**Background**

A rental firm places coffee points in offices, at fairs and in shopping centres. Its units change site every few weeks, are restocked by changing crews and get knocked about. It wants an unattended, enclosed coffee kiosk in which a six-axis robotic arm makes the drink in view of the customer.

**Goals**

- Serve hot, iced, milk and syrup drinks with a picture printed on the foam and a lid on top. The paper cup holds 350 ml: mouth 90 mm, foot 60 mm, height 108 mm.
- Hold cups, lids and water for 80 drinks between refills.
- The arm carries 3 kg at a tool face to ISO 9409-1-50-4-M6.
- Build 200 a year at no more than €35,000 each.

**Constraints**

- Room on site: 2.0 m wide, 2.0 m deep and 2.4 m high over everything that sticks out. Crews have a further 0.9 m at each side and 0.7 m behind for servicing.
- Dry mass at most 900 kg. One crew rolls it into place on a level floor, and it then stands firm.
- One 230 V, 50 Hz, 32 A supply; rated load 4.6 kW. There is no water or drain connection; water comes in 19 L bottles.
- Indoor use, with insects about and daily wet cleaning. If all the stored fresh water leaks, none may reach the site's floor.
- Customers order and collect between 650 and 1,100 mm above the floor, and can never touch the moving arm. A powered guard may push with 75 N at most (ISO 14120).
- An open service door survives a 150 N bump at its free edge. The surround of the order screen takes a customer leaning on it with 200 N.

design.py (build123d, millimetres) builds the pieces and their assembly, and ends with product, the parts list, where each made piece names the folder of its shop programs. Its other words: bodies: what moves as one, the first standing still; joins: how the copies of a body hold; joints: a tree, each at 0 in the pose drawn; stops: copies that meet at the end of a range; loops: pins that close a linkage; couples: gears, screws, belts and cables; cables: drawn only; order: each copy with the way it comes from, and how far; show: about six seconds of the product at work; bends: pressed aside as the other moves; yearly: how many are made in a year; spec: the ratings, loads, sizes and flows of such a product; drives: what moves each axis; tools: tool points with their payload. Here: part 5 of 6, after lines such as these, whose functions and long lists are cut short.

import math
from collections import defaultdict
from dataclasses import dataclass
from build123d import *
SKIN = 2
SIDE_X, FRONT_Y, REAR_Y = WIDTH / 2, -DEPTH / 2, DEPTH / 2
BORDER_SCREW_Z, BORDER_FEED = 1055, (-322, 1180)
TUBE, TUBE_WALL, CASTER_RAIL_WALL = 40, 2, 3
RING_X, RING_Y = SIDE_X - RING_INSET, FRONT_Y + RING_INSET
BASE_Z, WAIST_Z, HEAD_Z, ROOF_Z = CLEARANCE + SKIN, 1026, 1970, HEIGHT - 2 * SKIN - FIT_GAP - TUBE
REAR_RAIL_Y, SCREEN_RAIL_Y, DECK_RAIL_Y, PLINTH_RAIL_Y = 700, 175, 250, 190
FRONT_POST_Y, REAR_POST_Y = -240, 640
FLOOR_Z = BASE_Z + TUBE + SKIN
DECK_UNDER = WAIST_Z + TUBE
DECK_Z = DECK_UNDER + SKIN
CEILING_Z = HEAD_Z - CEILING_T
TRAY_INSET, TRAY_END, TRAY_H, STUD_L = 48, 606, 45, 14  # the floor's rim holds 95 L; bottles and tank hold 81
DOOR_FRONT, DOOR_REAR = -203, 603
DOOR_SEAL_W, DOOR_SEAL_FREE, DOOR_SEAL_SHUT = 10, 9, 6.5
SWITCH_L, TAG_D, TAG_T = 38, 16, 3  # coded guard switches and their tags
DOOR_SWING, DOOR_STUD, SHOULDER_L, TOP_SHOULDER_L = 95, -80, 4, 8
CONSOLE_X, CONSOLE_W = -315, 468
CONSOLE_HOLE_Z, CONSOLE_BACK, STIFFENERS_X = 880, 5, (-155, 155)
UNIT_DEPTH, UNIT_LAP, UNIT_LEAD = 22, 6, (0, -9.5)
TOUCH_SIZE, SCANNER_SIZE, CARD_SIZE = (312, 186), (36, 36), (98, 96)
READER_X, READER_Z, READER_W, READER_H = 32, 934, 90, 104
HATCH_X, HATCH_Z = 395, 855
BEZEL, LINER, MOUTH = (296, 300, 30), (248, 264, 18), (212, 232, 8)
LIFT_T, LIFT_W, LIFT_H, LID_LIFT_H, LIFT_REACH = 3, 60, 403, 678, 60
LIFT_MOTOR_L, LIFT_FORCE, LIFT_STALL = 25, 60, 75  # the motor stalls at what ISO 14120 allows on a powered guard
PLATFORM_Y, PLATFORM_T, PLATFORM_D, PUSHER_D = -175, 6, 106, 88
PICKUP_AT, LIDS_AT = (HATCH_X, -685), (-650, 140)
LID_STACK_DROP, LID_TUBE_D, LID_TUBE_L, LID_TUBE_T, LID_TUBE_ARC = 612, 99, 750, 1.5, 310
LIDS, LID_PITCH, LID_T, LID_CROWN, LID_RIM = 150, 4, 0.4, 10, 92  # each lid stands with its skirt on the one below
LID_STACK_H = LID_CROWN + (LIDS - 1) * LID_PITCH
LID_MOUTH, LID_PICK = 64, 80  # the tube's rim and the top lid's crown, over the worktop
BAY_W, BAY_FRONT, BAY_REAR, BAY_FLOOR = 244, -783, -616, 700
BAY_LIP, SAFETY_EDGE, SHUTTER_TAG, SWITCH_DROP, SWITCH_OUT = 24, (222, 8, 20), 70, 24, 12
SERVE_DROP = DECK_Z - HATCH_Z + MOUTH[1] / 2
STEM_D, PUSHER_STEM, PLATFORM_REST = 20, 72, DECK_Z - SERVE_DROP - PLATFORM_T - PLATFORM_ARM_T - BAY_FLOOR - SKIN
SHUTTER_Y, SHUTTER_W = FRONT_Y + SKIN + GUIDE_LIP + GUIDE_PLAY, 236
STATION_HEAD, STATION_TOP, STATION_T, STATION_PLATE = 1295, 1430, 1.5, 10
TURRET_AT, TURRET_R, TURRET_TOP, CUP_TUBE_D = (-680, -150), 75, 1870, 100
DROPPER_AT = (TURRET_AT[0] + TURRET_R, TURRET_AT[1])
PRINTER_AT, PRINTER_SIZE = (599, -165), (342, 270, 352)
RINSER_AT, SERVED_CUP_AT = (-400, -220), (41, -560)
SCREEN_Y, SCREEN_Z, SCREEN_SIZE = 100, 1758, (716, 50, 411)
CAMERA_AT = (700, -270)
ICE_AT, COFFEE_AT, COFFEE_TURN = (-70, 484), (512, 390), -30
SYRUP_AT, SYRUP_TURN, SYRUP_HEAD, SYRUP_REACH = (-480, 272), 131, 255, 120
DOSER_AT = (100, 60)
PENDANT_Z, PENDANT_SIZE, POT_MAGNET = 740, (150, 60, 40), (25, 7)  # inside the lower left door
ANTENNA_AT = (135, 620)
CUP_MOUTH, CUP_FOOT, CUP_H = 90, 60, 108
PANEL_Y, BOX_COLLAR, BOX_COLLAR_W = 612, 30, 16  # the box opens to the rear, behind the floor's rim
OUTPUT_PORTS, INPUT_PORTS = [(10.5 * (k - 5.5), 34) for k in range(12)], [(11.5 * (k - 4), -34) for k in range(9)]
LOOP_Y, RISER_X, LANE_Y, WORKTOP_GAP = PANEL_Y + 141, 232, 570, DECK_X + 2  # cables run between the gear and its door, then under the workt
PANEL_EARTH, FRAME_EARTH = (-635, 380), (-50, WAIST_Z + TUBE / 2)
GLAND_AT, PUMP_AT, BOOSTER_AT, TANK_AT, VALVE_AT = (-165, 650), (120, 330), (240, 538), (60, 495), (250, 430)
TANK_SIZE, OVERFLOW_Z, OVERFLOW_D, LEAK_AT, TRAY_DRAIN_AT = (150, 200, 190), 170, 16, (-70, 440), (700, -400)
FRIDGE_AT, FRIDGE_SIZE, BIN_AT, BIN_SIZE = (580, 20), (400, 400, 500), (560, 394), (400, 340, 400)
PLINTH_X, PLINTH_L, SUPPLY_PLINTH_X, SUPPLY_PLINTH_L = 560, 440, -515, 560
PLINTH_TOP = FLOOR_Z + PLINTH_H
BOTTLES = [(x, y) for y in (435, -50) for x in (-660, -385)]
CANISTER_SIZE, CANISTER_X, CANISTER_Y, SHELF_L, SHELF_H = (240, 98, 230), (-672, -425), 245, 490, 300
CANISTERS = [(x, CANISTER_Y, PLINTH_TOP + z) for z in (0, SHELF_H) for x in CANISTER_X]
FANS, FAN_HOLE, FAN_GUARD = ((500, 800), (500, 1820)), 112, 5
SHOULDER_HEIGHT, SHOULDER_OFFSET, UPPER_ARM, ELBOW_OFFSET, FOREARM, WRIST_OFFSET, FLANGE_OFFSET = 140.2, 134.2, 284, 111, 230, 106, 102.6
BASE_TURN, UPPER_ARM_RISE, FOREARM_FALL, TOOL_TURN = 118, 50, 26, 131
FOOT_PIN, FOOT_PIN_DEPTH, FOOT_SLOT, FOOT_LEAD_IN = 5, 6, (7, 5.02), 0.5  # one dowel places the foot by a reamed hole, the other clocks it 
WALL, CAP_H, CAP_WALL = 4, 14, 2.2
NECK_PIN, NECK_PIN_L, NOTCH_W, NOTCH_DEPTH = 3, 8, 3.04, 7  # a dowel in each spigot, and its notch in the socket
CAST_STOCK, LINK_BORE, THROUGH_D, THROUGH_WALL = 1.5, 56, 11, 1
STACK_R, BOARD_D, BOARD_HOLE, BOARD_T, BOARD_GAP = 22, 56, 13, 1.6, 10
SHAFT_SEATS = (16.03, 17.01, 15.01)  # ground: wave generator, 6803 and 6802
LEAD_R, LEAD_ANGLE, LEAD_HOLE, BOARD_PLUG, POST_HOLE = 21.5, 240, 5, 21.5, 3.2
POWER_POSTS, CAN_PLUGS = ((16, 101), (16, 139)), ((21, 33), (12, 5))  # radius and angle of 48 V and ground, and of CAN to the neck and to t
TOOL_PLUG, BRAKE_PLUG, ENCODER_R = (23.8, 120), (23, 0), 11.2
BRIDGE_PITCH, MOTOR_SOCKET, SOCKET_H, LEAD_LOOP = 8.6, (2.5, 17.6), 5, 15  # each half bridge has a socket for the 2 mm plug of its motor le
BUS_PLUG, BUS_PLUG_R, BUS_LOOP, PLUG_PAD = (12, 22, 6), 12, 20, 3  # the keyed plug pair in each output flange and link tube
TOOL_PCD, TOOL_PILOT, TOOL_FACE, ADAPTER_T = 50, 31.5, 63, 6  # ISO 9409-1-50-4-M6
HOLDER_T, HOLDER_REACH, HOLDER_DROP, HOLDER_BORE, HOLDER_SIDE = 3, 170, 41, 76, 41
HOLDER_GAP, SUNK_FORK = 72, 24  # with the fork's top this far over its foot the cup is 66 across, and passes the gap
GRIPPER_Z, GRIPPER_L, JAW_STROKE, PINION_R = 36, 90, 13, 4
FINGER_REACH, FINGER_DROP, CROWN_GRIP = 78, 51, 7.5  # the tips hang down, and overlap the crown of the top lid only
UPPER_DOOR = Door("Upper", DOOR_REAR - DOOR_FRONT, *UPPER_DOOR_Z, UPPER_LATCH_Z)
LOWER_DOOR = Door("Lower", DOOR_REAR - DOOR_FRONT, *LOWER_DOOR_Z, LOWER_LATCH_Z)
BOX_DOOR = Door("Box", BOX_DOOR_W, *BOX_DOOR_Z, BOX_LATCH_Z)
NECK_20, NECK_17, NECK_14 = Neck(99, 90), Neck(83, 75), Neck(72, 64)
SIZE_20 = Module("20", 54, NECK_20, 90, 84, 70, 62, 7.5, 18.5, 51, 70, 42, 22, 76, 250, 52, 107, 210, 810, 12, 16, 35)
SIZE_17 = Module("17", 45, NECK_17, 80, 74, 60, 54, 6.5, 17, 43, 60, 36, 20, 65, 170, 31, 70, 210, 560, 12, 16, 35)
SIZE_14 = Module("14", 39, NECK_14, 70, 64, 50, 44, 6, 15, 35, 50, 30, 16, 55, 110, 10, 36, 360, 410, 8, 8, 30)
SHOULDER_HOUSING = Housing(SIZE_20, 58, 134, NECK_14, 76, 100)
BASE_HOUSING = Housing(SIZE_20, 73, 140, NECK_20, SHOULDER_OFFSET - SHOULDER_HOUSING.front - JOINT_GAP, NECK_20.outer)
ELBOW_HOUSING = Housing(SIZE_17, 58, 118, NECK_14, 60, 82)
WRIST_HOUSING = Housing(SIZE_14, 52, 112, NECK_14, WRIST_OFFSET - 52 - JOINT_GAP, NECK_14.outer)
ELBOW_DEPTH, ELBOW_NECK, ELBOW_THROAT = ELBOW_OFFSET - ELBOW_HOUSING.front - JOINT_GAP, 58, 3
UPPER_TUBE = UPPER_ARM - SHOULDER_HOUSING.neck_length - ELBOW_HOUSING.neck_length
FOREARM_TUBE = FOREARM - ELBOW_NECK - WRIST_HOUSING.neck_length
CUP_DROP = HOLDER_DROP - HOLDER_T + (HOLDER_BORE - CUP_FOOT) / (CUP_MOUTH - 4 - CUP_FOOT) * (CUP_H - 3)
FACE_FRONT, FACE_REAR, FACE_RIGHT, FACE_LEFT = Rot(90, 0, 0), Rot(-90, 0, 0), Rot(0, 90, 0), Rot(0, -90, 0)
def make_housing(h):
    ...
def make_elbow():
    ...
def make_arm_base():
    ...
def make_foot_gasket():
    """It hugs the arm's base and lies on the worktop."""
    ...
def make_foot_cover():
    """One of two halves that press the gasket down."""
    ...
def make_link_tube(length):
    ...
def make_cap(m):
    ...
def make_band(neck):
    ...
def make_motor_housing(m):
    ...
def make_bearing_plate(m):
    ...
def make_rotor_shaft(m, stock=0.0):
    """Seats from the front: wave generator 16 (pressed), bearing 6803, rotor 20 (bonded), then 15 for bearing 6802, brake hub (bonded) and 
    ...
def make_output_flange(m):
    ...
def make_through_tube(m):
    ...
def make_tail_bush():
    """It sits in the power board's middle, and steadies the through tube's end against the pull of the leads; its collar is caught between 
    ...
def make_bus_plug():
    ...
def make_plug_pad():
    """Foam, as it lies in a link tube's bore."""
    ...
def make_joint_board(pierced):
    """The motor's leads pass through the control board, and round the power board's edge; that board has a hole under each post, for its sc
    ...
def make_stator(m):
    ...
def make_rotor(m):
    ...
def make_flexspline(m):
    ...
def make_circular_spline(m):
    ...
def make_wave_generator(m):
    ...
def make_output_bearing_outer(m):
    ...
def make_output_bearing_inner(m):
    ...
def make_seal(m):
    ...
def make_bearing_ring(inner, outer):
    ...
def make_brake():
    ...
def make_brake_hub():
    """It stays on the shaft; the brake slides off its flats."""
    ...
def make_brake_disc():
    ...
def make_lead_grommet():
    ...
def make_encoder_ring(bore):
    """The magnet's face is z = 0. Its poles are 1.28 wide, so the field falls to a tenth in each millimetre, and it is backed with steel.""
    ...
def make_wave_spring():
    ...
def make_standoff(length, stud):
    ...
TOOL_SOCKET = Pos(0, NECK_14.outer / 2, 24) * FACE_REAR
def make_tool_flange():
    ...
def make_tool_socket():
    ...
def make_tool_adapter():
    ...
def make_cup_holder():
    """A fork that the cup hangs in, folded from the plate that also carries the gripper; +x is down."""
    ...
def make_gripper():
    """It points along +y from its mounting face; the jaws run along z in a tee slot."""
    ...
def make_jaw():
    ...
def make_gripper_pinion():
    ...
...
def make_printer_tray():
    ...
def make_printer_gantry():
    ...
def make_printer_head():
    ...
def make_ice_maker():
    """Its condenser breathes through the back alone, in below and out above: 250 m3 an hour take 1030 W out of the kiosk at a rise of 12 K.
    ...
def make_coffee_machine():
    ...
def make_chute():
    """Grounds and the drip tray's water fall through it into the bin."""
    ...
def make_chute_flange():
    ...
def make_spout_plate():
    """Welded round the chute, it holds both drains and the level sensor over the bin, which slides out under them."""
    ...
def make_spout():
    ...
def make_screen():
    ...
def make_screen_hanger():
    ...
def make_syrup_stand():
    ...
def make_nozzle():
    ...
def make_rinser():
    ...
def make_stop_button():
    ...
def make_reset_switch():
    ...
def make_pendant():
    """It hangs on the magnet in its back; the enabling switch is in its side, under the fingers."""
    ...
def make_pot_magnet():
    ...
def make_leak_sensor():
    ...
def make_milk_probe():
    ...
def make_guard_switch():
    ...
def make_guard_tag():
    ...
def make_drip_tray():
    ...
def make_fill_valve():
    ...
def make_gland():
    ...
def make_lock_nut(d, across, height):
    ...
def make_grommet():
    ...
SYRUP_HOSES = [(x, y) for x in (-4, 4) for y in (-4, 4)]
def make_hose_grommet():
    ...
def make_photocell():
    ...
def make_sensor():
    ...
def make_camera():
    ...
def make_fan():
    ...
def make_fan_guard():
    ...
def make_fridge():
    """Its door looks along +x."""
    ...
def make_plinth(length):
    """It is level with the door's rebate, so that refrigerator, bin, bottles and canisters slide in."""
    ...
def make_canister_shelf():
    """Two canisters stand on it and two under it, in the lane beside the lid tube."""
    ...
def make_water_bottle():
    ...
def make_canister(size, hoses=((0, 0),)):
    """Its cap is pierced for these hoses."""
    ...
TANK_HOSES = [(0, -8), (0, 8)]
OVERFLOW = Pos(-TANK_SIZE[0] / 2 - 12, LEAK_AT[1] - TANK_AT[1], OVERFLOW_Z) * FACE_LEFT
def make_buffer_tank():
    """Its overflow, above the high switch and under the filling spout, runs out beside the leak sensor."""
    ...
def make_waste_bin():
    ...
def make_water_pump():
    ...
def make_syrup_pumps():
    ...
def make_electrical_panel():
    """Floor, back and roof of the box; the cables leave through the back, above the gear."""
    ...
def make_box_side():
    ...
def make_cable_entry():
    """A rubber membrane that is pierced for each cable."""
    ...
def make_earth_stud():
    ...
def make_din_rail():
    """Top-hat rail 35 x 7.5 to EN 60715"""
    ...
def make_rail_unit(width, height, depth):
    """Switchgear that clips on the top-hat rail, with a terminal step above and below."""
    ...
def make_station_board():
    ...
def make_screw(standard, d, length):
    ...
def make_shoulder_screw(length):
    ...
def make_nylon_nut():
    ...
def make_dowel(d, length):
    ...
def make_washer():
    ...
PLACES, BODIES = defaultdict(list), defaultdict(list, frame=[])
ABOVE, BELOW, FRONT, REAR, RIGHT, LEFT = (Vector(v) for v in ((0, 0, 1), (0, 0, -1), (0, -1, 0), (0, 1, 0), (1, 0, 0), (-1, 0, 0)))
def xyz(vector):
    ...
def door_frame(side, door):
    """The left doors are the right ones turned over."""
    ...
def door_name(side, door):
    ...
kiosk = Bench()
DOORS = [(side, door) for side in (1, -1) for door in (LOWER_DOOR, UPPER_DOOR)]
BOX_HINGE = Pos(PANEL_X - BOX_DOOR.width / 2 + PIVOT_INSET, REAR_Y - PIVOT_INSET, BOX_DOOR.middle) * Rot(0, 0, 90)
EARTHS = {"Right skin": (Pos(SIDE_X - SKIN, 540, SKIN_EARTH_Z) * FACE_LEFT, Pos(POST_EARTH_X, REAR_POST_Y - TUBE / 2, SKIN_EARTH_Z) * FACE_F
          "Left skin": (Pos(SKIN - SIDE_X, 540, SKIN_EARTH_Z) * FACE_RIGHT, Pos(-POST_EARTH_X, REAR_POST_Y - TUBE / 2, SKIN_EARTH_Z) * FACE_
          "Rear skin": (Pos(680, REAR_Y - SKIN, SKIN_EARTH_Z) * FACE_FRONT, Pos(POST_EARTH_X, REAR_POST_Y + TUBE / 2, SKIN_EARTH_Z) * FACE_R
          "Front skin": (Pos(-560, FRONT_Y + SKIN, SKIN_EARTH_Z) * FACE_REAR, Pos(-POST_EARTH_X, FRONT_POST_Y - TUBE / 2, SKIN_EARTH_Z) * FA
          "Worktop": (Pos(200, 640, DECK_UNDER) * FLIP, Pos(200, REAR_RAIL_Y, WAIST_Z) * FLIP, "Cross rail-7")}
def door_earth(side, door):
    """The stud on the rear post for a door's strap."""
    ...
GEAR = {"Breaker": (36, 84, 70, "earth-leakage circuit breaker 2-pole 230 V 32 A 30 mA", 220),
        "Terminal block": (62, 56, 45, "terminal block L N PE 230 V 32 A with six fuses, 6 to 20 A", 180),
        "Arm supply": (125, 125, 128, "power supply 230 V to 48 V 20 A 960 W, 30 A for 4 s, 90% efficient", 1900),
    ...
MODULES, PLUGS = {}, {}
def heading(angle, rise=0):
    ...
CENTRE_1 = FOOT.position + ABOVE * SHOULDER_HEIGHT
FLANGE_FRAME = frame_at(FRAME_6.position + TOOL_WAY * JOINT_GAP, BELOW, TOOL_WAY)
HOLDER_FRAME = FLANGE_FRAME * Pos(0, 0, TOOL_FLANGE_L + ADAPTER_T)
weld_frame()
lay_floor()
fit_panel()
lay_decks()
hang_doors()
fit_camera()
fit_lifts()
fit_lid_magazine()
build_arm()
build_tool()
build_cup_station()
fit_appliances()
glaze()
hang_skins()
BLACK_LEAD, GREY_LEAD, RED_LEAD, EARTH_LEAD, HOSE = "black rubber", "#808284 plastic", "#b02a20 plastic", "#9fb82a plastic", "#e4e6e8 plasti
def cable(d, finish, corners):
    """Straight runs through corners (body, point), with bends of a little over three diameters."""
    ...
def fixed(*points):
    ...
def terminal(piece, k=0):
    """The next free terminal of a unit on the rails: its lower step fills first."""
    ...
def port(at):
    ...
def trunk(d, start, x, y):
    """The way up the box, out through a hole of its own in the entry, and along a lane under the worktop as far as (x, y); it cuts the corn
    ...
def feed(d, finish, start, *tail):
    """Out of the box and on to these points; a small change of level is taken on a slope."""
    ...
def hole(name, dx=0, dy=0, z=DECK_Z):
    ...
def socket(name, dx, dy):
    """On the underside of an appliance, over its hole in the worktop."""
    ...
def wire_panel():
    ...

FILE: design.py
def wire_guards():
    for button in BUTTONS:
        feed(4, GREY_LEAD, terminal("Safety relay"), *[(button * Pos(0, 0, -z)).position for z in (80, 45)])
    *doors, hatch = PLACES["Guard switch"]
    for (side, _), switch in zip(DOORS, doors):
        end = (switch * Pos(0, 0, 3 - SWITCH_L)).position + REAR * 6
        feed(3, BLACK_LEAD, terminal("Safety relay"), (side * WORKTOP_GAP, end.Y + 70, end.Z), end)
    end, behind_bay = (hatch * Pos(0, 0, -SWITCH_L)).position, BAY_REAR + 26
    feed(3, BLACK_LEAD, terminal("Safety relay"), (end.X, behind_bay, end.Z), end)
    # The safety edge's lead runs down the shutter's back, and hangs in a loop to a tie at half its travel
    x, y, low = end.X - 25, SHUTTER_Y + SKIN + 1.5, BAY_FLOOR - 80
    tie = [(x, behind_bay, low - 170), (x, y + 90, low - 170), (x, y + 90, low - 220), (x, y + 10, low - 220)]
    cable(3, BLACK_LEAD, fixed(*trunk(3, terminal("Safety relay"), x, behind_bay), *tie) + [("shutter leaf", Vector(x, y, z)) for z in (low, HATCH_Z + MOUTH[1] / 2 - 11)])
    for photocell, unit in zip(PLACES["Photocell"], ("Safety relay", "Arm controller")):
        feed(3, BLACK_LEAD, terminal(unit), *[(photocell * Pos(0, 0, z)).position for z in (68, 38)])
    feed(5, BLACK_LEAD, terminal("Safety relay"), (PLACES["Service pendant"][0] * Pos(PENDANT_SIZE[0] / 2, 0, PENDANT_SIZE[2] / 2)).position)
    feed(3, BLACK_LEAD, terminal("Safety relay"), (*LEAK_AT, FLOOR_Z + 16))


def wire_kiosk():
    outputs, inputs = iter(map(port, OUTPUT_PORTS)), iter(map(port, INPUT_PORTS))
    for name, d in (("printer", 7), ("coffee", 9), ("ice", 7)):
        feed(d, BLACK_LEAD, terminal("Terminal block", 1), socket(name, -9, 6))
        feed(4, GREY_LEAD, terminal("Computer"), socket(name, 0, 12))
    feed(7, BLACK_LEAD, terminal("Terminal block"), *[(FRIDGE_AT[0] - FRIDGE_SIZE[0] / 2 - out, FRIDGE_AT[1], PLINTH_TOP + 100) for out in (30, 0)])
    feed(3, GREY_LEAD, terminal("Computer"), *[(PLACES["Milk probe"][0] * Pos(0, 0, z)).position for z in (45, 12)])
    feed(5, BLACK_LEAD, terminal("Router"), hole("riser", -9, 6, 2080), (*ANTENNA_AT, 2080), (*ANTENNA_AT, ROOF_Z + TUBE - 12))
    feed(4, EARTH_LEAD, terminal("Terminal block"), *[(FRAME_EARTH[0], REAR_RAIL_Y - TUBE / 2 - out, FRAME_EARTH[1]) for out in (40, 14)])
    for d, finish, source, dx, z in ((7, BLACK_LEAD, "Terminal block", -9, 1660), (5, GREY_LEAD, "Computer", 0, 1640)):
        rise = hole("riser", dx, -6, z)
        feed(d, finish, terminal(source), rise, (240, rise.Y, z), (240, SCREEN_Y + SCREEN_SIZE[1], z))
    feed(4, GREY_LEAD, terminal("Computer"), hole("riser", 0, 6, 2040), (*CAMERA_AT, 2040), (*CAMERA_AT, CEILING_Z))
    for k, (at, _) in enumerate(CONSOLE_UNITS):
        back, x = Pos(CONSOLE_X, FRONT_Y, 0) * CONSOLE_FACE.location * Pos(*at) * Pos(*UNIT_LEAD, -UNIT_DEPTH), CONSOLE_X + 8 * (k - 1)
        feed(4, GREY_LEAD, terminal("Computer"), (x, -700, CONSOLE_HOLE_Z), (x, FRONT_Y - 20, CONSOLE_HOLE_Z), (back * Pos(0, 0, -20)).position, back.position)
    feed(4, GREY_LEAD, terminal("Computer"), (READER_X, -740, READER_Z), (READER_X, FRONT_Y, READER_Z))
    for k, (motor, sensor) in enumerate(zip(PLACES["Lift motor"], PLACES["Sensor"])):
        side = (LEFT, REAR, LEFT)[k]  # the lid lift's plug looks out of the lanes of bottles and canisters
        plug, out = ((motor * Pos(side * x + BELOW * LIFT_MOTOR_L / 2)).position for x in (21.15, 60))
        end, back = ((sensor * Pos(0, 0, -z)).position for z in (28, 58))
        under_bay, drop = out.Y < BAY_REAR, BAY_REAR + 26
        feed(5, BLACK_LEAD, terminal("Stepper driver", k), *[(out.X, drop, out.Z)] * under_bay, out, plug)
        feed(3, BLACK_LEAD, next(inputs), *[(out.X + 15, drop, end.Z), (out.X + 15, back.Y, end.Z)] * under_bay, back, end)
    end = (PLACES["Lid sensor"][0] * Pos(0, 0, 38)).position
    feed(3, BLACK_LEAD, next(inputs), (-WORKTOP_GAP, 0, end.Z), (-WORKTOP_GAP, end.Y, end.Z), end)
    for at in (PUMP_AT, BOOSTER_AT):
        feed(4, BLACK_LEAD, next(outputs), *[(at[0] - x, at[1] - 10, FLOOR_Z + 55) for x in (95, 75)])
    feed(3, BLACK_LEAD, next(outputs), (*VALVE_AT, FLOOR_Z + 60))
    light = next(outputs)
    for side in (1, -1):
        feed(3, BLACK_LEAD, light + RIGHT * 1.5 * side, (side * WORKTOP_GAP, FRONT_POST_Y, BORDER_FEED[1]), (side * WORKTOP_GAP, *BORDER_FEED), (side * (SIDE_X - 5), *BORDER_FEED))
    for k in range(4):
        feed(3, BLACK_LEAD, next(outputs), (DOSER_AT[0] - 65, DOSER_AT[1] + 84 - 56 * k, 1040), (DOSER_AT[0] - 45, DOSER_AT[1] + 84 - 56 * k, 1040))
    feed(3, BLACK_LEAD, next(outputs), (RINSER_AT[0], RINSER_AT[1] + 40, 1040), (RINSER_AT[0], RINSER_AT[1] + 11, 1040))
    for dy, ports in ((-8, outputs), (0, inputs)):
        rise = hole("station", 8, dy, STATION_HEAD + 25)
        feed(3, BLACK_LEAD, next(ports), rise, (DROPPER_AT[0] - 62, rise.Y, rise.Z))
    for dy, z, ports in ((-8, 1365, outputs), (0, 1375, inputs)):
        feed(3, BLACK_LEAD, next(ports), hole("station", -8, dy, z), (TURRET_AT[0] - 40, TURRET_AT[1], z), (TURRET_AT[0] - 17, TURRET_AT[1], z))
    fans, y = next(outputs), REAR_Y - SKIN - 12
    feed(3, BLACK_LEAD, fans + LEFT * 1.5, (FANS[0][0] - 90, y, FANS[0][1]), (FANS[0][0] - 60, y, FANS[0][1]))
    feed(3, BLACK_LEAD, fans + RIGHT * 1.5, hole("riser", 9, 6, FANS[1][1]), (FANS[1][0] - 120, y, FANS[1][1]), (FANS[1][0] - 60, y, FANS[1][1]))
    for dx in (-45, 45):
        feed(3, BLACK_LEAD, next(inputs), (TANK_AT[0] + dx, TANK_AT[1] + 60, FLOOR_Z + 190))
    feed(3, BLACK_LEAD, next(inputs), (PLACES["Waste sensor"][0] * Pos(0, 0, 38)).position)


def strap_earths():
    """Doors, skins and worktop each have a strap of their own to the frame or the box; no mains runs behind roof, fascia or console."""
    for panel, post, _ in EARTHS.values():
        ends = [[(stud * Pos(0, 0, z)).position for z in (16, 40)] for stud in (panel, post)]
        cable(4, EARTH_LEAD, fixed(*ends[0], *ends[1][::-1]))
    leaf, wall = BOX_HINGE * DOOR_EARTH, Pos(PANEL_EARTH[0], PANEL_Y, PANEL_EARTH[1]) * FACE_REAR
    cable(4, EARTH_LEAD, [("box door", (leaf * Pos(0, 0, z)).position) for z in (16, 40)] + fixed(*[(wall * Pos(0, 0, z)).position for z in (130, 16)]))
    for side, door in DOORS:
        leaf, post = door_frame(side, door) * DOOR_EARTH, door_earth(side, door)
        slack = Vector(side * (RING_X - 52), DOOR_REAR - 25, door.middle - 60)
        cable(4, EARTH_LEAD, [(door_name(side, door), (leaf * Pos(0, 0, z)).position) for z in (16, 55)] + fixed(slack, *[(post * Pos(0, 0, z)).position for z in (32, 16)]))


def in_joint(name, angle, points, offset=0, body=None):
    """Corners (radius, level) in the plane of a joint's axis at that angle, set aside by offset."""
    _, frame, case, *_ = MODULES[name]
    return [(body or case, (frame * Rot(0, 0, angle) * Pos(r, offset, z)).position) for r, z in points]


def off_board(name, at):
    """Up from a post or plug on the power board; gives these corners and the level of the loop."""
    face = MODULES[name][0].module.power_board - BOARD_T
    return in_joint(name, at[1], [(at[0], face), (at[0], face - LEAD_LOOP)]), face - LEAD_LOOP


def into_plug(name, pole, end, height):
    """Down to one pole at one end (1 or -1) of a bus plug."""
    body, place = PLUGS[name]
    return [(body, (place * Pos(pole, end * 8, z)).position) for z in (height, BUS_PLUG[2])]


def by_tube(name, at, lane, pole):
    """From the power board through the hollow shaft, where it twists, to the plug in the output flange."""
    start, level = off_board(name, at)
    output = MODULES[name][3]
    return start + in_joint(name, lane, [(2.1, level)]) + in_joint(name, lane, [(2.1, BUS_LOOP)], body=output) + into_plug(name, pole, -1, BUS_LOOP - 4)


def by_neck(name, at, pole, plug, end=1):
    """From the power board round the boards' edge, and through the neck to a plug."""
    h, frame, case, *_ = MODULES[name]
    start, level = off_board(name, at)
    gap, tail = h.module.radius - WALL - 3.2, into_plug(plug, pole, end, LINK_BORE / 2 - PLUG_PAD)
    if plug in MODULES:
        _, y, z = (frame.inverse() * Pos(tail[1][1])).position
        corner, tail = in_joint(name, 0, [(math.sqrt(gap**2 - y**2), z)], y), tail[1:]
    else:
        corner = in_joint(name, 0, [(gap, -h.front)], pole)
    return start + in_joint(name, 0, [(gap, level)], pole) + corner + tail


def wire_arm():
    """Each joint has its two tails on before its cap is; they pass the hollow shaft by their ring lugs, and meet their neighbours' in the bus plugs."""
    for d, finish, to_neck, to_tube, lane, pole in ((3, RED_LEAD, POWER_POSTS[0], POWER_POSTS[0], 250, 3.5), (3, BLACK_LEAD, POWER_POSTS[1], POWER_POSTS[1], 350, 0.3), (2, GREY_LEAD, *CAN_PLUGS, 120, -3)):
        foot = into_plug("base", pole, 1, 60)
        cable(d, finish, fixed(*trunk(d, terminal("Arm controller"), foot[0][1].X, foot[0][1].Y)) + foot[1:])
        for name in list(MODULES)[:-1]:
            cable(d, finish, by_tube(name, to_tube, lane, pole))
        for name, plug, end in (("base", "shoulder", 1), ("shoulder", "upper arm", -1), ("elbow", "upper arm", 1), ("wrist 1", "forearm", 1), ("wrist 2", "wrist 1", 1), ("wrist 3", "wrist 2", 1)):
            cable(d, finish, by_neck(name, to_neck, pole, plug, end))
        cable(d, finish, into_plug("elbow", pole, 1, ELBOW_DEPTH - 1 + pole)[::-1] + into_plug("forearm", pole, -1, LINK_BORE / 2 - PLUG_PAD))
    outlet = FLANGE_FRAME * TOOL_SOCKET
    cable(3, GREY_LEAD, by_tube("wrist 3", TOOL_PLUG, 300, 0))
    cable(3, GREY_LEAD, into_plug("wrist 3", 0, 1, 23)[::-1] + [("tool", (outlet * Pos(0, 0, -9)).position)])
    cable(4, BLACK_LEAD, [("tool", p.position) for p in (outlet * Pos(0, 0, 4), outlet * Pos(0, 0, 35), HOLDER_FRAME * Pos(0, NECK_14.outer / 2 + 35, GRIPPER_Z - 28))])
    for name, (h, *_) in MODULES.items():
        m = h.module
        between, face = m.control_board - BOARD_T - BOARD_GAP / 2, m.power_board - BOARD_T
        for k, (inward, aside) in enumerate(((0.5, -0.8), (-0.9, 0), (0.5, 0.8))):
            across = (k - 1) * BRIDGE_PITCH + MOTOR_SOCKET[0]
            edge = math.sqrt((BOARD_D / 2 + 2.5)**2 - across**2)
            down = in_joint(name, LEAD_ANGLE, [(LEAD_R - inward, m.stator_under), (LEAD_R - inward, between)], aside)
            cable(1.6, BLACK_LEAD, down + in_joint(name, LEAD_ANGLE, [(edge, between), (edge, face - 12), (MOTOR_SOCKET[1], face - 12), (MOTOR_SOCKET[1], face - SOCKET_H)], across))
        cable(2, RED_LEAD, in_joint(name, BRAKE_PLUG[1], [(BRAKE_PLUG[0], m.web_under - 3), (BRAKE_PLUG[0], m.control_board)]))

def hose(d, start, z, end, *tail):
    """Up or down to the level z, across, and up or down to its end."""
    start, end = Vector(start), Vector(end)
    cable(d, HOSE, fixed(start, (start.X, start.Y, z), (end.X, end.Y, z), end, *tail))


def lay_hoses():
    """The first pump fills the open tank from the bottles, through a valve that is shut without power; the second draws from the tank, and keeps 3 bar on coffee machine, ice maker and rinser."""
    for k, at in enumerate(BOTTLES):
        hose(6.35, (*at, PLINTH_TOP + 4), PLINTH_TOP + 525 + 9 * k, (PUMP_AT[0] + 40 + 9 * k, PUMP_AT[1], FLOOR_Z + 68))
    (x, y), port_z, over = VALVE_AT, FLOOR_Z + 16, FLOOR_Z + 266
    cable(6.35, HOSE, fixed((PUMP_AT[0] + 75, PUMP_AT[1], FLOOR_Z + 38), (x, PUMP_AT[1], FLOOR_Z + 38), (x, y - 55, port_z), (x, y - 28, port_z)))
    spout, intake = ((TANK_AT[0] + dx, TANK_AT[1] + dy) for dx, dy in TANK_HOSES)  # the spout ends in the tank's neck, over the overflow
    cable(6.35, HOSE, fixed((x, y + 28, port_z), (x, y + 60, port_z), (x, y + 60, over), (*spout, over), (*spout, FLOOR_Z + 200)))
    x, y = BOOSTER_AT
    cable(6.35, HOSE, fixed((x + 75, y, FLOOR_Z + 38), (x + 96, y, FLOOR_Z + 38), (x + 96, y, over), (*intake, over), (*intake, FLOOR_Z + 4)))
    outlet = (Pos(*TANK_AT, FLOOR_Z) * OVERFLOW).position
    cable(OVERFLOW_D, HOSE, fixed(outlet, (LEAK_AT[0] - 15, outlet.Y, outlet.Z), (LEAK_AT[0] - 15, outlet.Y + 40, FLOOR_Z + TRAY_H)))
    for k, (z, end) in enumerate(((915, (*RINSER_AT, DECK_Z - 40)), (930, socket("ice", 10, 2)), (930, socket("coffee", 10, 2)))):
        hose(6.35, (BOOSTER_AT[0] + 12 * k, BOOSTER_AT[1], FLOOR_Z + 68), z, end)
    # The milk rises straight from the refrigerator into the coffee machine, 240 in a foam sleeve; the machine rinses this line after each milk drink
    cable(20, HOSE, fixed(hole("milk", z=PLINTH_TOP + FRIDGE_SIZE[2]), socket("milk", 0, 0)))
    # Both drains fall all the way to their fixed spouts
    ice, rinser = ((spout * Pos(0, 0, 18)).position for spout in PLACES["Spout"])
    start = socket("ice", 0, -10)
    cable(9.5, HOSE, fixed(start, (start.X, start.Y, 900), ice + ABOVE * 55, ice))
    cable(9.5, HOSE, fixed((RINSER_AT[0] + 11, RINSER_AT[1], 1040), (RINSER_AT[0] + 50, RINSER_AT[1], 1040), (RINSER_AT[0] + 50, RINSER_AT[1], 910), rinser + ABOVE * 55, rinser))
    for k, (at, nozzle) in enumerate(zip(CANISTERS, PLACES["Nozzle"])):
        y, z, top = DOSER_AT[1] - 84 + 56 * k, 982 - 6 * k, (nozzle * Pos(0, 0, 16)).position
        rise, over = hole("syrup", *SYRUP_HOSES[k], top.Z + 20 + 6 * k), at[2] + CANISTER_SIZE[2] + 54 - 8 * (k % 2)
        cable(6, HOSE, fixed(Vector(at) + ABOVE * 4, (*at[:2], over), (-230, at[1], over), (DOSER_AT[0] + 57, y, over), (DOSER_AT[0] + 57, y, DECK_UNDER - 70)))
        cable(6, HOSE, fixed((DOSER_AT[0] + 69, y, DECK_UNDER - 48), (DOSER_AT[0] + 100, y, DECK_UNDER - 48), (DOSER_AT[0] + 100, y, z), (DOSER_AT[0] + 100, 380, z),
                             (rise.X, rise.Y, z), rise, (top.X, top.Y, rise.Z), top))


wire_panel()
wire_kiosk()
wire_guards()
strap_earths()
wire_arm()
lay_hoses()


# One drink


def reach(x, y, z, turn, roll=0):
    """Joint values that put the middle of the cup's foot at x, y, z, with the tool turned that many degrees from +x."""
    wrist = Vector(x, y, z + CUP_DROP + WRIST_OFFSET) - heading(turn) * CUP_REACH - CENTRE_1
    aside = SHOULDER_OFFSET - ELBOW_OFFSET + WRIST_OFFSET
    out = math.sqrt(wrist.X**2 + wrist.Y**2 - aside**2)
    base = math.degrees(math.atan2(wrist.Y, wrist.X) - math.atan2(aside, out))
    base += 360 * round((turn - 30 - base) / 360)
    bend = math.acos((out**2 + wrist.Z**2 - UPPER_ARM**2 - FOREARM**2) / (2 * UPPER_ARM * FOREARM))
    rise = math.degrees(math.atan2(wrist.Z, out) + math.atan2(FOREARM * math.sin(bend), UPPER_ARM + FOREARM * math.cos(bend)))
    shoulder, elbow = UPPER_ARM_RISE - rise, math.degrees(bend) - UPPER_ARM_RISE - FOREARM_FALL
    values = {"base": base - BASE_TURN, "shoulder": shoulder, "elbow": elbow, "wrist 1": -shoulder - elbow, "wrist 2": turn - TOOL_TURN - base + BASE_TURN, "wrist 3": roll}
    return {name: round(value, 2) for name, value in values.items()}


def gripping(at, crown, turn):
    """The fork's place when the lid pad is over `at`, at the height `crown`."""
    fork = Vector(*at) - heading(turn + 90) * GRIP_REACH + heading(turn) * (HOLDER_REACH - GRIPPER_Z)
    return fork.X, fork.Y, crown + FINGER_DROP - CROWN_GRIP - CUP_DROP, turn


def moves(*places):
    return [(place, {}) for place in places]


def setting_down(at, turn):
    """The cup is stood on `at`; the fork sinks until the cup is slimmer than its gap, backs out in short steps that keep it straight, and rises. Run backwards, these moves take the cup up."""
    line = [Vector(*at) - heading(turn) * back for back in range(0, FORK_RETREAT + 1, 10)]
    sunk = DECK_Z + SUNK_FORK + HOLDER_DROP - HOLDER_T - CUP_DROP
    return moves((*at, DECK_Z, turn), *[(p.X, p.Y, sunk, turn) for p in line], (line[-1].X, line[-1].Y, OVER_CUPS, turn))


CUP_REACH, GRIP_REACH = FLANGE_OFFSET + ADAPTER_T + HOLDER_REACH, HOLDER_SIDE + GRIPPER_L + FINGER_REACH
FORK_RETREAT, OVER_CUPS, LIDDING_TURN, SERVING_TURN, JAW_GRIP = 80, 1210, -130, -60, 7.8
AT_DROPPER, AT_PRINTER, PAST_STATION = (*DROPPER_AT, 1095, 175), (PRINTER_AT[0] - 75, PRINTER_AT[1], 1180, 10), (-490, 30, 1100, 160)
AT_ICE, AT_COFFEE = (ICE_AT[0], ICE_AT[1] - 240, 1190, 90), (420, 230, 1180, 60)
AT_LIDS, OVER_LIDS = (gripping(LIDS_AT, DECK_Z + LID_PICK + rise, -260) for rise in (0.1, 25))
ON_LID, OVER_CUP = (gripping(SERVED_CUP_AT, DECK_Z + CUP_H + LID_CROWN + rise, -90) for rise in (0, 25))
LID_FEED = LID_PICK + LID_STACK_DROP - PUSHER_STEM - LID_STACK_H
# Dropper, a swirl under the syrup nozzles, ice, coffee and the foam print; the gripper has swung clear of the printer before the tool turns to the front
FILLING = [*moves((*SYRUP_AT, 1100, TOOL_TURN), PAST_STATION, AT_DROPPER), (AT_DROPPER, {"dropper": 40}), (PAST_STATION, {"dropper": 0, "turret": 90}),
           *moves((*SYRUP_AT, 1125, 130, 12), (*SYRUP_AT, 1125, 130, -4), (-325, 45, 1155, 110), (-40, 90, 1205, 70), AT_ICE),
           *moves((-90, 165, 1205, 85), (130, -15, 1235, 30), (245, -130, 1255, -10), (395, 50, 1135, 25), AT_COFFEE),
           *moves((415, 185, 1170, 60), (325, 25, 1160, 55), (375, -95, 1145, 40), (395, -130, 1150, 30)),
           (AT_PRINTER, {"printer gantry": -35, "printer head": -40, "printer tray": 15}), (AT_PRINTER, {"printer gantry": 0, "printer head": 40}),
           (AT_PRINTER, {"printer gantry": 35, "printer head": -40, "printer tray": 0}), *moves((390, -195, 1155, -20), (195, -365, OVER_CUPS, -65))]
# The cup is set down on the open worktop before the arm, with the gripper still empty; only then is a lid fetched and pressed on
PARKING = moves((*SERVED_CUP_AT, OVER_CUPS, LIDDING_TURN)) + setting_down(SERVED_CUP_AT, LIDDING_TURN)
TO_LIDS = moves((-435, -360, 1150, -180), (-245, 50, 1150, -285))
LIDDING = [*moves((-265, -490, 1275, -165)), *TO_LIDS, (OVER_LIDS, {"lid lift": LID_FEED}), (AT_LIDS, {}), (AT_LIDS, {"jaw": JAW_GRIP}), (OVER_LIDS, {}), *TO_LIDS[::-1],
           *moves((-295, -580, 1285, -130), OVER_CUP, ON_LID), (ON_LID, {"jaw": 0}), *moves(OVER_CUP, (-135, -685, 1235, -110))]
SERVING = moves((285, -600, 1205, -80), (*PICKUP_AT, 1085, SERVING_TURN)) + setting_down(PICKUP_AT, SERVING_TURN)
CUP_WAY = FILLING + PARKING + LIDDING + PARKING[::-1] + SERVING
SHOW = [{"move": {**reach(*place), **others}, "seconds": 0.17} for place, others in CUP_WAY if place[2] > DECK_Z]
SHOW += [{"move": {"pickup lift": -SERVE_DROP}, "seconds": 0.7}, {"move": {"shutter": -MOUTH[1] - SAFETY_EDGE[2] - 4}, "seconds": 0.5}]


# What is made, and what is bought

S235, DC01, STAINLESS, ALUMINIUM, SHEET_ALLOY, CAST_ALLOY = "mild steel S235", "steel DC01", "stainless steel 304", "aluminium 6061-T6", "aluminium 5052-H32", "aluminium A356"
WHITE, GREY, DARK, BLACK, STEEL, ZINC, SMOKED = "white paint", "#c9cbcd paint", "#4d4e50 paint", "#262828 paint", "stainless steel", "zinc steel", "#55585b plastic"
LATCH = "quarter-turn door latch with lock and detent"
READER = "contactless card reader 24 V 3 W"
GUIDE = "linear guide MGN12C, its rail cut to length"
STEPPER = "NEMA 17 stepper motor 24 V 1 A, 0.13 N m, with lead screw Tr8 x 4 and nut"
GEARMOTOR = "gear motor 37 mm, 24 V 5 W, 5 rpm, with absolute encoder on its output"
DROPPER = "cup dropper for 90 mm cups with gear motor 24 V 6 W and drop sensor"
PRINTER = "foam printer with three stepper motors, 12 V 15 W, with mains adapter, cups 50 to 180 high"
ENCODER = "absolute nonius magnet disc 30, tracks of 32 and 31 pole pairs, on a steel hub"
BRAKE = "spring-applied brake 24 V 4 W, 0.8 N m"
GRIPPER = "parallel servo gripper 24 V 10 W, rack and pinion, 26 stroke, 50 N"
COARSE = {3: 0.5, 4: 0.7, 5: 0.8, 6: 1}


def made(folder, material, finish, **more):
    return {"folder": folder, "material": material, "finish": finish, **more}


def bought(name, finish, grams, **more):
    return {"bought": name, "finish": finish, "grams": grams, **more}


def thread(d, pitch, start, end, male=True):
    return {"male": male, "d": d, "pitch": pitch, "from": [0, 0, start], "to": [0, 0, end]}


def tapped(d, places, depth):
    return [{"male": False, "d": d, "pitch": COARSE[d], "from": xyz(place.position), "to": xyz((place * Pos(0, 0, -depth)).position)} for place in places]


def motor_part(m, finish, share):
    return bought(f"frameless torque motor {m.stator} x {m.stator_l}, 48 V {m.watts} W", finish, round(share * 0.0027 * m.stator**2 * m.stator_l))


def reducer_part(m, share, **more):
    return bought(f"strain wave reducer SHG-{m.name}-100 with crossed-roller bearing", "steel", round(share * m.grams), **more)


def seal_part(m):
    return bought(f"lip seal {m.spline + 4} x {2 * m.radius - 6} x 4", "black rubber", m.radius // 6, material="rubber NBR")


def door_seal(door):
    length = round(2 * sum(door.frame_size), -2)
    return bought(f"self-adhesive hollow door seal 10 x 9 of EPDM sponge, {length:g} long, 40 N a metre when squeezed to {DOOR_SEAL_SHUT}", "black rubber", round(0.03 * length), material="foam")


def copies(piece, shape):
    return [place * shape for place in PLACES[piece]]


if __name__ == "__main__":
    assembly = Compound(children=[
        *copies("Edge ring", make_ring(EDGE_RING_HOLES)),  # Edge ring
        *copies("Waist ring", make_ring(WAIST_RING_HOLES)),  # Waist ring
        *copies("Head ring", make_ring(HEAD_RING_HOLES)),  # Head ring
        *copies("Cross rail", make_cross_rail()),  # Cross rail
        *copies("Caster rail", make_caster_rail()),  # Caster rail
        *copies("Cable hanger", make_cable_hanger()),  # Cable hanger
        *copies("Frame boss", make_frame_boss()),  # Frame boss
        *copies("Stiffener", make_post(STIFFENER)),  # Stiffener
        *copies("Lower post", make_post(LOWER_POST)),  # Lower post
        *copies("Upper post", make_post(UPPER_POST)),  # Upper post
        *copies("Top post", make_post(TOP_POST)),  # Top post
        *copies("Sill rail", make_post(SILL_RAIL)),  # Sill rail
        *copies("Caster plate", make_caster_plate()),  # Caster plate
        *copies("Arm plate", make_arm_plate()),  # Arm plate
        *copies("Pivot lug", make_pivot_lug()),  # Pivot lug
        *copies("Upper rebate", make_rebate(*UPPER_REBATE)),  # Upper rebate
        *copies("Lower rebate", make_rebate(*LOWER_REBATE)),  # Lower rebate
        *copies("Foam tape", make_tape()),  # Foam tape
        *copies("Side tape", make_side_tape()),  # Side tape
        *copies("Packer", make_packer()),  # Packer
        *copies("Caster", make_caster()),  # Caster
        *copies("Floor pan", make_floor_pan()),  # Floor pan
        *copies("Tray rim", make_tray_rim()),  # Tray rim
        *copies("Tray end", make_tray_end()),  # Tray end
        *copies("Tray drain", make_tray_drain()),  # Tray drain
        *copies("Weld stud", make_weld_stud()),  # Weld stud
        *copies("Worktop", make_worktop()),  # Worktop
        *copies("Ceiling", make_ceiling()),  # Ceiling
        *copies("Roof", make_roof()),  # Roof
        *copies("Antenna", make_antenna()),  # Antenna
        *copies("Front skin", make_front_skin()),  # Front skin
        *copies("Fascia", make_fascia()),  # Fascia
        *copies("Right skin", make_side_skin(1)),  # Right skin
        *copies("Left skin", make_side_skin(-1)),  # Left skin
        *copies("Rear skin", make_rear_skin()),  # Rear skin
        *copies("Rear lining", make_rear_lining()),  # Rear lining
        *copies("Insect screen", make_insect_screen()),  # Insect screen
        *copies("Ice duct", make_foam_collar(*ICE_DUCT)),  # Ice duct
        *copies("Box collar", make_foam_collar(*BOX_DOOR_COLLAR)),  # Box collar
        *copies("Window", make_window()),  # Window
        *copies("Glazing channel", make_glazing_channel()),  # Glazing channel
        *copies("End channel", make_end_channel()),  # End channel
        *copies("Glazing clip", make_glazing_clip()),  # Glazing clip
        *copies("Light border", make_light_border()),  # Light border
        *copies("Upper door", make_door(UPPER_DOOR)),  # Upper door
        *copies("Door lining", make_door_lining()),  # Door lining
        *copies("Lower door", make_door(LOWER_DOOR)),  # Lower door
        *copies("Box door", make_door(BOX_DOOR)),  # Box door
        *copies("Upper stile", make_door_tube(UPPER_DOOR.frame_size[1])),  # Upper stile
        *copies("Lower stile", make_door_tube(LOWER_DOOR.frame_size[1])),  # Lower stile
        *copies("Door rail", make_door_tube(LOWER_DOOR.frame_size[0])),  # Door rail
        *copies("Box rail", make_door_tube(BOX_DOOR.frame_size[0])),  # Box rail
        *copies("Upper seal", make_door_seal(UPPER_DOOR)),  # Upper seal
        *copies("Lower seal", make_door_seal(LOWER_DOOR)),  # Lower seal
        *copies("Box seal", make_door_seal(BOX_DOOR)),  # Box seal
        *copies("Latch", make_latch()),  # Latch
        *copies("Latch handle", make_latch_handle()),  # Latch handle
        *copies("Stay lug", make_door_lug(STAY_LUG)),  # Stay lug
        *copies("Door stop", make_door_stop()),  # Door stop
        *copies("Door stay", make_door_stay()),  # Door stay
        *copies("Shoulder screw", make_shoulder_screw(SHOULDER_L)),  # Shoulder screw
        *copies("Long shoulder screw", make_shoulder_screw(TOP_SHOULDER_L)),  # Long shoulder screw
        *copies("Latch tongue", make_latch_tongue()),  # Latch tongue
        *copies("Console hood", make_console_hood()),  # Console hood
        *copies("Console cheek", make_console_cheek(1)),  # Console cheek
        *copies("Left console cheek", make_console_cheek(-1)),  # Left console cheek
        *copies("Console back", make_console_back()),  # Console back
        *copies("Touch screen", make_console_unit(TOUCH_SIZE)),  # Touch screen
        *copies("Scanner", make_console_unit(SCANNER_SIZE)),  # Scanner
        *copies("Card reader", make_console_unit(CARD_SIZE)),  # Card reader
        *copies("Unit clamp", make_unit_clamp()),  # Unit clamp
        *copies("Reader base", make_reader_base()),  # Reader base
        *copies("Reader head", make_reader_head()),  # Reader head
        *copies("Hatch bezel", make_hatch_bezel()),  # Hatch bezel
        *copies("Hatch liner", make_hatch_liner()),  # Hatch liner
        *copies("Right shutter guide", make_shutter_guide(1)),  # Right shutter guide
        *copies("Left shutter guide", make_shutter_guide(-1)),  # Left shutter guide
        *copies("Shutter", make_shutter()),  # Shutter
        *copies("Drive pin", make_drive_pin()),  # Drive pin
        *copies("Safety edge", make_safety_edge()),  # Safety edge
        *copies("Switch bracket", make_sensor_bracket(SWITCH_DROP, False)),  # Switch bracket
        *copies("Pickup bay", make_pickup_bay()),  # Pickup bay
        *copies("Bay floor", make_bay_floor()),  # Bay floor
        *copies("Lift column", make_lift_column(LIFT_H)),  # Lift column
        *copies("Lid column", make_lift_column(LID_LIFT_H)),  # Lid column
        *copies("Lift bracket", make_lift_bracket()),  # Lift bracket
        *copies("Guide rail", make_guide_rail(LIFT_H)),  # Guide rail
        *copies("Long guide rail", make_guide_rail(LID_LIFT_H)),  # Long guide rail
        *copies("Carriage", make_carriage()),  # Carriage
        *copies("Lift motor", make_lift_motor()),  # Lift motor
        *copies("Lead screw", make_lead_screw(LIFT_H)),  # Lead screw
        *copies("Long lead screw", make_lead_screw(LID_LIFT_H)),  # Long lead screw
        *copies("Lead nut", make_lead_nut()),  # Lead nut
        *copies("Platform arm", make_platform_arm()),  # Platform arm
        *copies("Platform", make_platform(PLATFORM_D)),  # Platform
        *copies("Lid pusher", make_platform(PUSHER_D)),  # Lid pusher
        *copies("Pusher stem", make_stem(PUSHER_STEM)),  # Pusher stem
        *copies("Platform rest", make_stem(PLATFORM_REST)),  # Platform rest
        *copies("Cup seat", make_collar(PLATFORM_D + 4)),  # Cup seat
        *copies("Lid collar", make_collar(LID_TUBE_D + 0.3)),  # Lid collar
        *copies("Lid tube", make_lid_tube()),  # Lid tube
        *copies("Lid flange", make_mouth_ring(*LID_FLANGE)),  # Lid flange
        *copies("Stripper lip", make_mouth_ring(*STRIPPER)),  # Stripper lip
        *copies("Stripper clamp", make_mouth_ring(*STRIPPER_CLAMP)),  # Stripper clamp
        *copies("Sensor bracket", make_sensor_bracket(LID_PICK, True)),  # Sensor bracket
        *copies("Lid sensor", make_photocell()),  # Lid sensor
        *copies("Lid stack", make_lid_stack()),  # Lid stack
        *copies("Station cheek", make_station_cheek()),  # Station cheek
        *copies("Station face", make_station_face()),  # Station face
        *copies("Station back", make_station_back()),  # Station back
        *copies("Station top", make_station_top()),  # Station top
        *copies("Turret motor", make_turret_motor()),  # Turret motor
        *copies("Turret shaft", make_turret_shaft()),  # Turret shaft
        *copies("Turret hub", make_turret_hub()),  # Turret hub
        *copies("Turret disc", make_turret_disc()),  # Turret disc
        *copies("Turret spider", make_turret_spider()),  # Turret spider
        *copies("Cup tube", make_cup_tube()),  # Cup tube
        *copies("Dropper", make_dropper()),  # Dropper
        *copies("Dropper ring", make_dropper_ring()),  # Dropper ring
        *copies("Cup stack", make_cups(10)),  # Cup stack
        *copies("Cup", make_cups(1)),  # Cup
        *copies("Cup lid", make_cup_lid()),  # Cup lid
        *copies("Printer", make_printer()),  # Printer
        *copies("Printer top", make_printer_top()),  # Printer top
        *copies("Printer tray", make_printer_tray()),  # Printer tray
        *copies("Printer gantry", make_printer_gantry()),  # Printer gantry
        *copies("Printer head", make_printer_head()),  # Printer head
        *copies("Ice maker", make_ice_maker()),  # Ice maker
        *copies("Coffee machine", make_coffee_machine()),  # Coffee machine
        *copies("Screen", make_screen()),  # Screen
        *copies("Screen hanger", make_screen_hanger()),  # Screen hanger
        *copies("Chute", make_chute()),  # Chute
        *copies("Chute flange", make_chute_flange()),  # Chute flange
        *copies("Spout plate", make_spout_plate()),  # Spout plate
        *copies("Spout", make_spout()),  # Spout
        *copies("Waste sensor", make_photocell()),  # Waste sensor
        *copies("Plinth", make_plinth(PLINTH_L)),  # Plinth
        *copies("Supply plinth", make_plinth(SUPPLY_PLINTH_L)),  # Supply plinth
        *copies("Canister shelf", make_canister_shelf()),  # Canister shelf
        *copies("Syrup stand", make_syrup_stand()),  # Syrup stand
        *copies("Drip tray", make_drip_tray()),  # Drip tray
        *copies("Nozzle", make_nozzle()),  # Nozzle
        *copies("Nozzle nut", make_lock_nut(8, 13, 4)),  # Nozzle nut
        *copies("Grommet", make_grommet()),  # Grommet
        *copies("Hose grommet", make_hose_grommet()),  # Hose grommet
        *copies("Photocell", make_photocell()),  # Photocell
        *copies("Photocell nut", make_lock_nut(12, 17, 4)),  # Photocell nut
        *copies("Rinser", make_rinser()),  # Rinser
        *copies("Syrup pumps", make_syrup_pumps()),  # Syrup pumps
        *copies("Water pump", make_water_pump()),  # Water pump
        *copies("Fill valve", make_fill_valve()),  # Fill valve
        *copies("Refrigerator", make_fridge()),  # Refrigerator
        *copies("Milk probe", make_milk_probe()),  # Milk probe
        *copies("Water bottle", make_water_bottle()),  # Water bottle
        *copies("Syrup canister", make_canister(CANISTER_SIZE)),  # Syrup canister
        *copies("Buffer tank", make_buffer_tank()),  # Buffer tank
        *copies("Leak sensor", make_leak_sensor()),  # Leak sensor
        *copies("Waste bin", make_waste_bin()),  # Waste bin
        *copies("Stop button", make_stop_button()),  # Stop button
        *copies("Reset switch", make_reset_switch()),  # Reset switch
        *copies("Mode switch", make_reset_switch()),  # Mode switch
        *copies("Service pendant", make_pendant()),  # Service pendant
        *copies("Pot magnet", make_pot_magnet()),  # Pot magnet
        *copies("Guard switch", make_guard_switch()),  # Guard switch
        *copies("Guard tag", make_guard_tag()),  # Guard tag
        *copies("Mains gland", make_gland()),  # Mains gland
        *copies("Lock nut", make_lock_nut(22, 27, 5)),  # Lock nut
        *copies("Sensor", make_sensor()),  # Sensor
        *copies("Sensor nut", make_lock_nut(5, 7, 2.5)),  # Sensor nut
        *copies("Earth stud", make_earth_stud()),  # Earth stud
        *copies("Camera", make_camera()),  # Camera
        *copies("Fan", make_fan()),  # Fan
        *copies("Fan guard", make_fan_guard()),  # Fan guard
        *copies("Electrical panel", make_electrical_panel()),  # Electrical panel
        *copies("Box side", make_box_side()),  # Box side
        *copies("Box rebate", make_rebate(*BOX_REBATE)),  # Box rebate
        *copies("Box lug", make_door_lug(BOX_LUG)),  # Box lug
        *copies("Cable entry", make_cable_entry()),  # Cable entry
        *copies("Top-hat rail", make_din_rail()),  # Top-hat rail
        *copies("Breaker", make_rail_unit(*GEAR["Breaker"][:3])),  # Breaker
        *copies("Terminal block", make_rail_unit(*GEAR["Terminal block"][:3])),  # Terminal block
        *copies("Arm supply", make_rail_unit(*GEAR["Arm supply"][:3])),  # Arm supply
        *copies("Arm breaker", make_rail_unit(*GEAR["Arm breaker"][:3])),  # Arm breaker
        *copies("Control supply", make_rail_unit(*GEAR["Control supply"][:3])),  # Control supply
        *copies("Fuse block", make_rail_unit(*GEAR["Fuse block"][:3])),  # Fuse block
        *copies("End clamp", make_rail_unit(*GEAR["End clamp"][:3])),  # End clamp
        *copies("Safety relay", make_rail_unit(*GEAR["Safety relay"][:3])),  # Safety relay
        *copies("Contactor", make_rail_unit(*GEAR["Contactor"][:3])),  # Contactor
        *copies("Arm controller", make_rail_unit(*GEAR["Arm controller"][:3])),  # Arm controller
        *copies("Computer", make_rail_unit(*GEAR["Computer"][:3])),  # Computer
        *copies("Router", make_rail_unit(*GEAR["Router"][:3])),  # Router
        *copies("Stepper driver", make_rail_unit(*GEAR["Stepper driver"][:3])),  # Stepper driver
        *copies("Station board", make_station_board()),  # Station board
        *copies("Arm base", make_arm_base()),  # Arm base
        *copies("Foot gasket", make_foot_gasket()),  # Foot gasket
        *copies("Foot cover", make_foot_cover()),  # Foot cover
        *copies("Base housing", make_housing(BASE_HOUSING)),  # Base housing
        *copies("Shoulder housing", make_housing(SHOULDER_HOUSING)),  # Shoulder housing
        *copies("Elbow housing", make_housing(ELBOW_HOUSING)),  # Elbow housing
        *copies("Wrist housing", make_housing(WRIST_HOUSING)),  # Wrist housing
        *copies("Elbow", make_elbow()),  # Elbow
        *copies("Upper arm tube", make_link_tube(UPPER_TUBE)),  # Upper arm tube
        *copies("Forearm tube", make_link_tube(FOREARM_TUBE)),  # Forearm tube
        *copies("Band 99", make_band(NECK_20)),  # Band 99
        *copies("Band 83", make_band(NECK_17)),  # Band 83
        *copies("Band 72", make_band(NECK_14)),  # Band 72
        *copies("Cap 20", make_cap(SIZE_20)),  # Cap 20
        *copies("Motor housing 20", make_motor_housing(SIZE_20)),  # Motor housing 20
        *copies("Bearing plate 20", make_bearing_plate(SIZE_20)),  # Bearing plate 20
        *copies("Output flange 20", make_output_flange(SIZE_20)),  # Output flange 20
        *copies("Rotor shaft 20", make_rotor_shaft(SIZE_20)),  # Rotor shaft 20
        *copies("Through tube 20", make_through_tube(SIZE_20)),  # Through tube 20
        *copies("Stator 20", make_stator(SIZE_20)),  # Stator 20
        *copies("Rotor 20", make_rotor(SIZE_20)),  # Rotor 20
        *copies("Flexspline 20", make_flexspline(SIZE_20)),  # Flexspline 20
        *copies("Circular spline 20", make_circular_spline(SIZE_20)),  # Circular spline 20
        *copies("Wave generator 20", make_wave_generator(SIZE_20)),  # Wave generator 20
        *copies("Output bearing outer 20", make_output_bearing_outer(SIZE_20)),  # Output bearing outer 20
        *copies("Output bearing inner 20", make_output_bearing_inner(SIZE_20)),  # Output bearing inner 20
        *copies("Seal 20", make_seal(SIZE_20)),  # Seal 20
        *copies("Cap 17", make_cap(SIZE_17)),  # Cap 17

        *copies("Motor housing 17", make_motor_housing(SIZE_17)),  # Motor housing 17
        *copies("Bearing plate 17", make_bearing_plate(SIZE_17)),  # Bearing plate 17
        *copies("Output flange 17", make_output_flange(SIZE_17)),  # Output flange 17
        *copies("Rotor shaft 17", make_rotor_shaft(SIZE_17)),  # Rotor shaft 17
        *copies("Through tube 17", make_through_tube(SIZE_17)),  # Through tube 17
        *copies("Stator 17", make_stator(SIZE_17)),  # Stator 17
        *copies("Rotor 17", make_rotor(SIZE_17)),  # Rotor 17
        *copies("Flexspline 17", make_flexspline(SIZE_17)),  # Flexspline 17
        *copies("Circular spline 17", make_circular_spline(SIZE_17)),  # Circular spline 17
        *copies("Wave generator 17", make_wave_generator(SIZE_17)),  # Wave generator 17
        *copies("Output bearing outer 17", make_output_bearing_outer(SIZE_17)),  # Output bearing outer 17
        *copies("Output bearing inner 17", make_output_bearing_inner(SIZE_17)),  # Output bearing inner 17
        *copies("Seal 17", make_seal(SIZE_17)),  # Seal 17
        *copies("Cap 14", make_cap(SIZE_14)),  # Cap 14
        *copies("Motor housing 14", make_motor_housing(SIZE_14)),  # Motor housing 14
        *copies("Bearing plate 14", make_bearing_plate(SIZE_14)),  # Bearing plate 14
        *copies("Output flange 14", make_output_flange(SIZE_14)),  # Output flange 14
        *copies("Rotor shaft 14", make_rotor_shaft(SIZE_14)),  # Rotor shaft 14
        *copies("Through tube 14", make_through_tube(SIZE_14)),  # Through tube 14
        *copies("Stator 14", make_stator(SIZE_14)),  # Stator 14
        *copies("Rotor 14", make_rotor(SIZE_14)),  # Rotor 14
        *copies("Flexspline 14", make_flexspline(SIZE_14)),  # Flexspline 14
        *copies("Circular spline 14", make_circular_spline(SIZE_14)),  # Circular spline 14
        *copies("Wave generator 14", make_wave_generator(SIZE_14)),  # Wave generator 14
        *copies("Output bearing outer 14", make_output_bearing_outer(SIZE_14)),  # Output bearing outer 14
        *copies("Output bearing inner 14", make_output_bearing_inner(SIZE_14)),  # Output bearing inner 14
        *copies("Seal 14", make_seal(SIZE_14)),  # Seal 14
        *copies("Front bearing inner", make_bearing_ring(17, 19.9)),  # Front bearing inner
        *copies("Front bearing outer", make_bearing_ring(20.1, 26)),  # Front bearing outer
        *copies("Rear bearing inner", make_bearing_ring(15, 17.9)),  # Rear bearing inner
        *copies("Rear bearing outer", make_bearing_ring(18.1, 24)),  # Rear bearing outer
        *copies("Wave spring", make_wave_spring()),  # Wave spring
        *copies("Brake", make_brake()),  # Brake
        *copies("Brake disc", make_brake_disc()),  # Brake disc
        *copies("Brake hub", make_brake_hub()),  # Brake hub
        *copies("Lead grommet", make_lead_grommet()),  # Lead grommet
        *copies("Motor encoder ring", make_encoder_ring(SHAFT_SEATS[2])),  # Motor encoder ring
        *copies("Output encoder ring", make_encoder_ring(THROUGH_D)),  # Output encoder ring
        *copies("Control board", make_joint_board(True)),  # Control board
        *copies("Power board", make_joint_board(False)),  # Power board
        *copies("Tail bush", make_tail_bush()),  # Tail bush
        *copies("Bus plug", make_bus_plug()),  # Bus plug
        *copies("Plug pad", make_plug_pad()),  # Plug pad
        *copies("Standoff 16", make_standoff(16, 8)),  # Standoff 16
        *copies("Standoff 10", make_standoff(BOARD_GAP, 6)),  # Standoff 10
        *copies("Tool flange", make_tool_flange()),  # Tool flange
        *copies("Tool adapter", make_tool_adapter()),  # Tool adapter
        *copies("Tool socket M8x9", make_tool_socket()),  # Tool socket M8x9
        *copies("Cup holder", make_cup_holder()),  # Cup holder
        *copies("Gripper", make_gripper()),  # Gripper
        *copies("Jaw", make_jaw()),  # Jaw
        *copies("Gripper pinion", make_gripper_pinion()),  # Gripper pinion
        *copies("Finger", make_finger(1)),  # Finger
        *copies("Other finger", make_finger(-1)),  # Other finger
        *copies("Finger sleeve", make_finger_sleeve()),  # Finger sleeve
        *copies("Lid pad", make_lid_pad()),  # Lid pad
        *copies("Nylon nut M5", make_nylon_nut()),  # Nylon nut M5
        *copies("Nut M3", make_lock_nut(3, 5.5, 2.4)),  # Nut M3
        *copies("Nylon washer", make_washer()),  # Nylon washer
        *copies("Button screw M3x6", make_screw("ISO7380", 3, 6)),  # Button screw M3x6
        *copies("Button screw M3x8", make_screw("ISO7380", 3, 8)),  # Button screw M3x8
        *copies("Button screw M4x10", make_screw("ISO7380", 4, 10)),  # Button screw M4x10
        *copies("Button screw M4x16", make_screw("ISO7380", 4, 16)),  # Button screw M4x16
        *copies("Button screw M4x8", make_screw("ISO7380", 4, 8)),  # Button screw M4x8
        *copies("Button screw M4x6", make_screw("ISO7380", 4, 6)),  # Button screw M4x6
        *copies("Button screw M5x10", make_screw("ISO7380", 5, 10)),  # Button screw M5x10
        *copies("Button screw M5x12", make_screw("ISO7380", 5, 12)),  # Button screw M5x12
        *copies("Button screw M5x30", make_screw("ISO7380", 5, 30)),  # Button screw M5x30
        *copies("Button screw M5x8", make_screw("ISO7380", 5, 8)),  # Button screw M5x8
        *copies("Button screw M6x10", make_screw("ISO7380", 6, 10)),  # Button screw M6x10
        *copies("Button screw M6x16", make_screw("ISO7380", 6, 16)),  # Button screw M6x16
        *copies("Countersunk screw M3x10", make_screw("ISO10642", 3, 10)),  # Countersunk screw M3x10
        *copies("Countersunk screw M3x14", make_screw("ISO10642", 3, 14)),  # Countersunk screw M3x14
        *copies("Countersunk screw M3x8", make_screw("ISO10642", 3, 8)),  # Countersunk screw M3x8
        *copies("Dowel 3x8", make_dowel(NECK_PIN, NECK_PIN_L)),  # Dowel 3x8
        *copies("Dowel 5x16", make_dowel(FOOT_PIN, 16)),  # Dowel 5x16
        *copies("Dowel 6x16", make_dowel(6, 16)),  # Dowel 6x16
        *copies("Pan screw M3x6", make_screw("ISO7045", 3, 6)),  # Pan screw M3x6
        *copies("Screw M3x20", make_screw("ISO4762", 3, 20)),  # Screw M3x20
        *copies("Screw M3x30", make_screw("ISO4762", 3, 30)),  # Screw M3x30
        *copies("Screw M3x35", make_screw("ISO4762", 3, 35)),  # Screw M3x35
        *copies("Screw M3x6", make_screw("ISO4762", 3, 6)),  # Screw M3x6
        *copies("Screw M3x8", make_screw("ISO4762", 3, 8)),  # Screw M3x8
        *copies("Screw M6x25", make_screw("ISO4762", 6, 25)),  # Screw M6x25
        *copies("Screw M8x16", make_screw("ISO4762", 8, 16)),  # Screw M8x16
        *copies("Set screw M3x3", make_screw("ISO4026", 3, 3)),  # Set screw M3x3
        *copies("Set screw M4x6", make_screw("ISO4026", 4, 6)),  # Set screw M4x6
        *copies("Tapping screw 3.5x13", make_screw("TAPPING", 3.5, 13)),  # Tapping screw 3.5x13
        *copies("Tapping screw 3.5x16", make_screw("TAPPING", 3.5, 16)),  # Tapping screw 3.5x16
        *copies("Tapping screw 3.5x19", make_screw("TAPPING", 3.5, 19)),  # Tapping screw 3.5x19
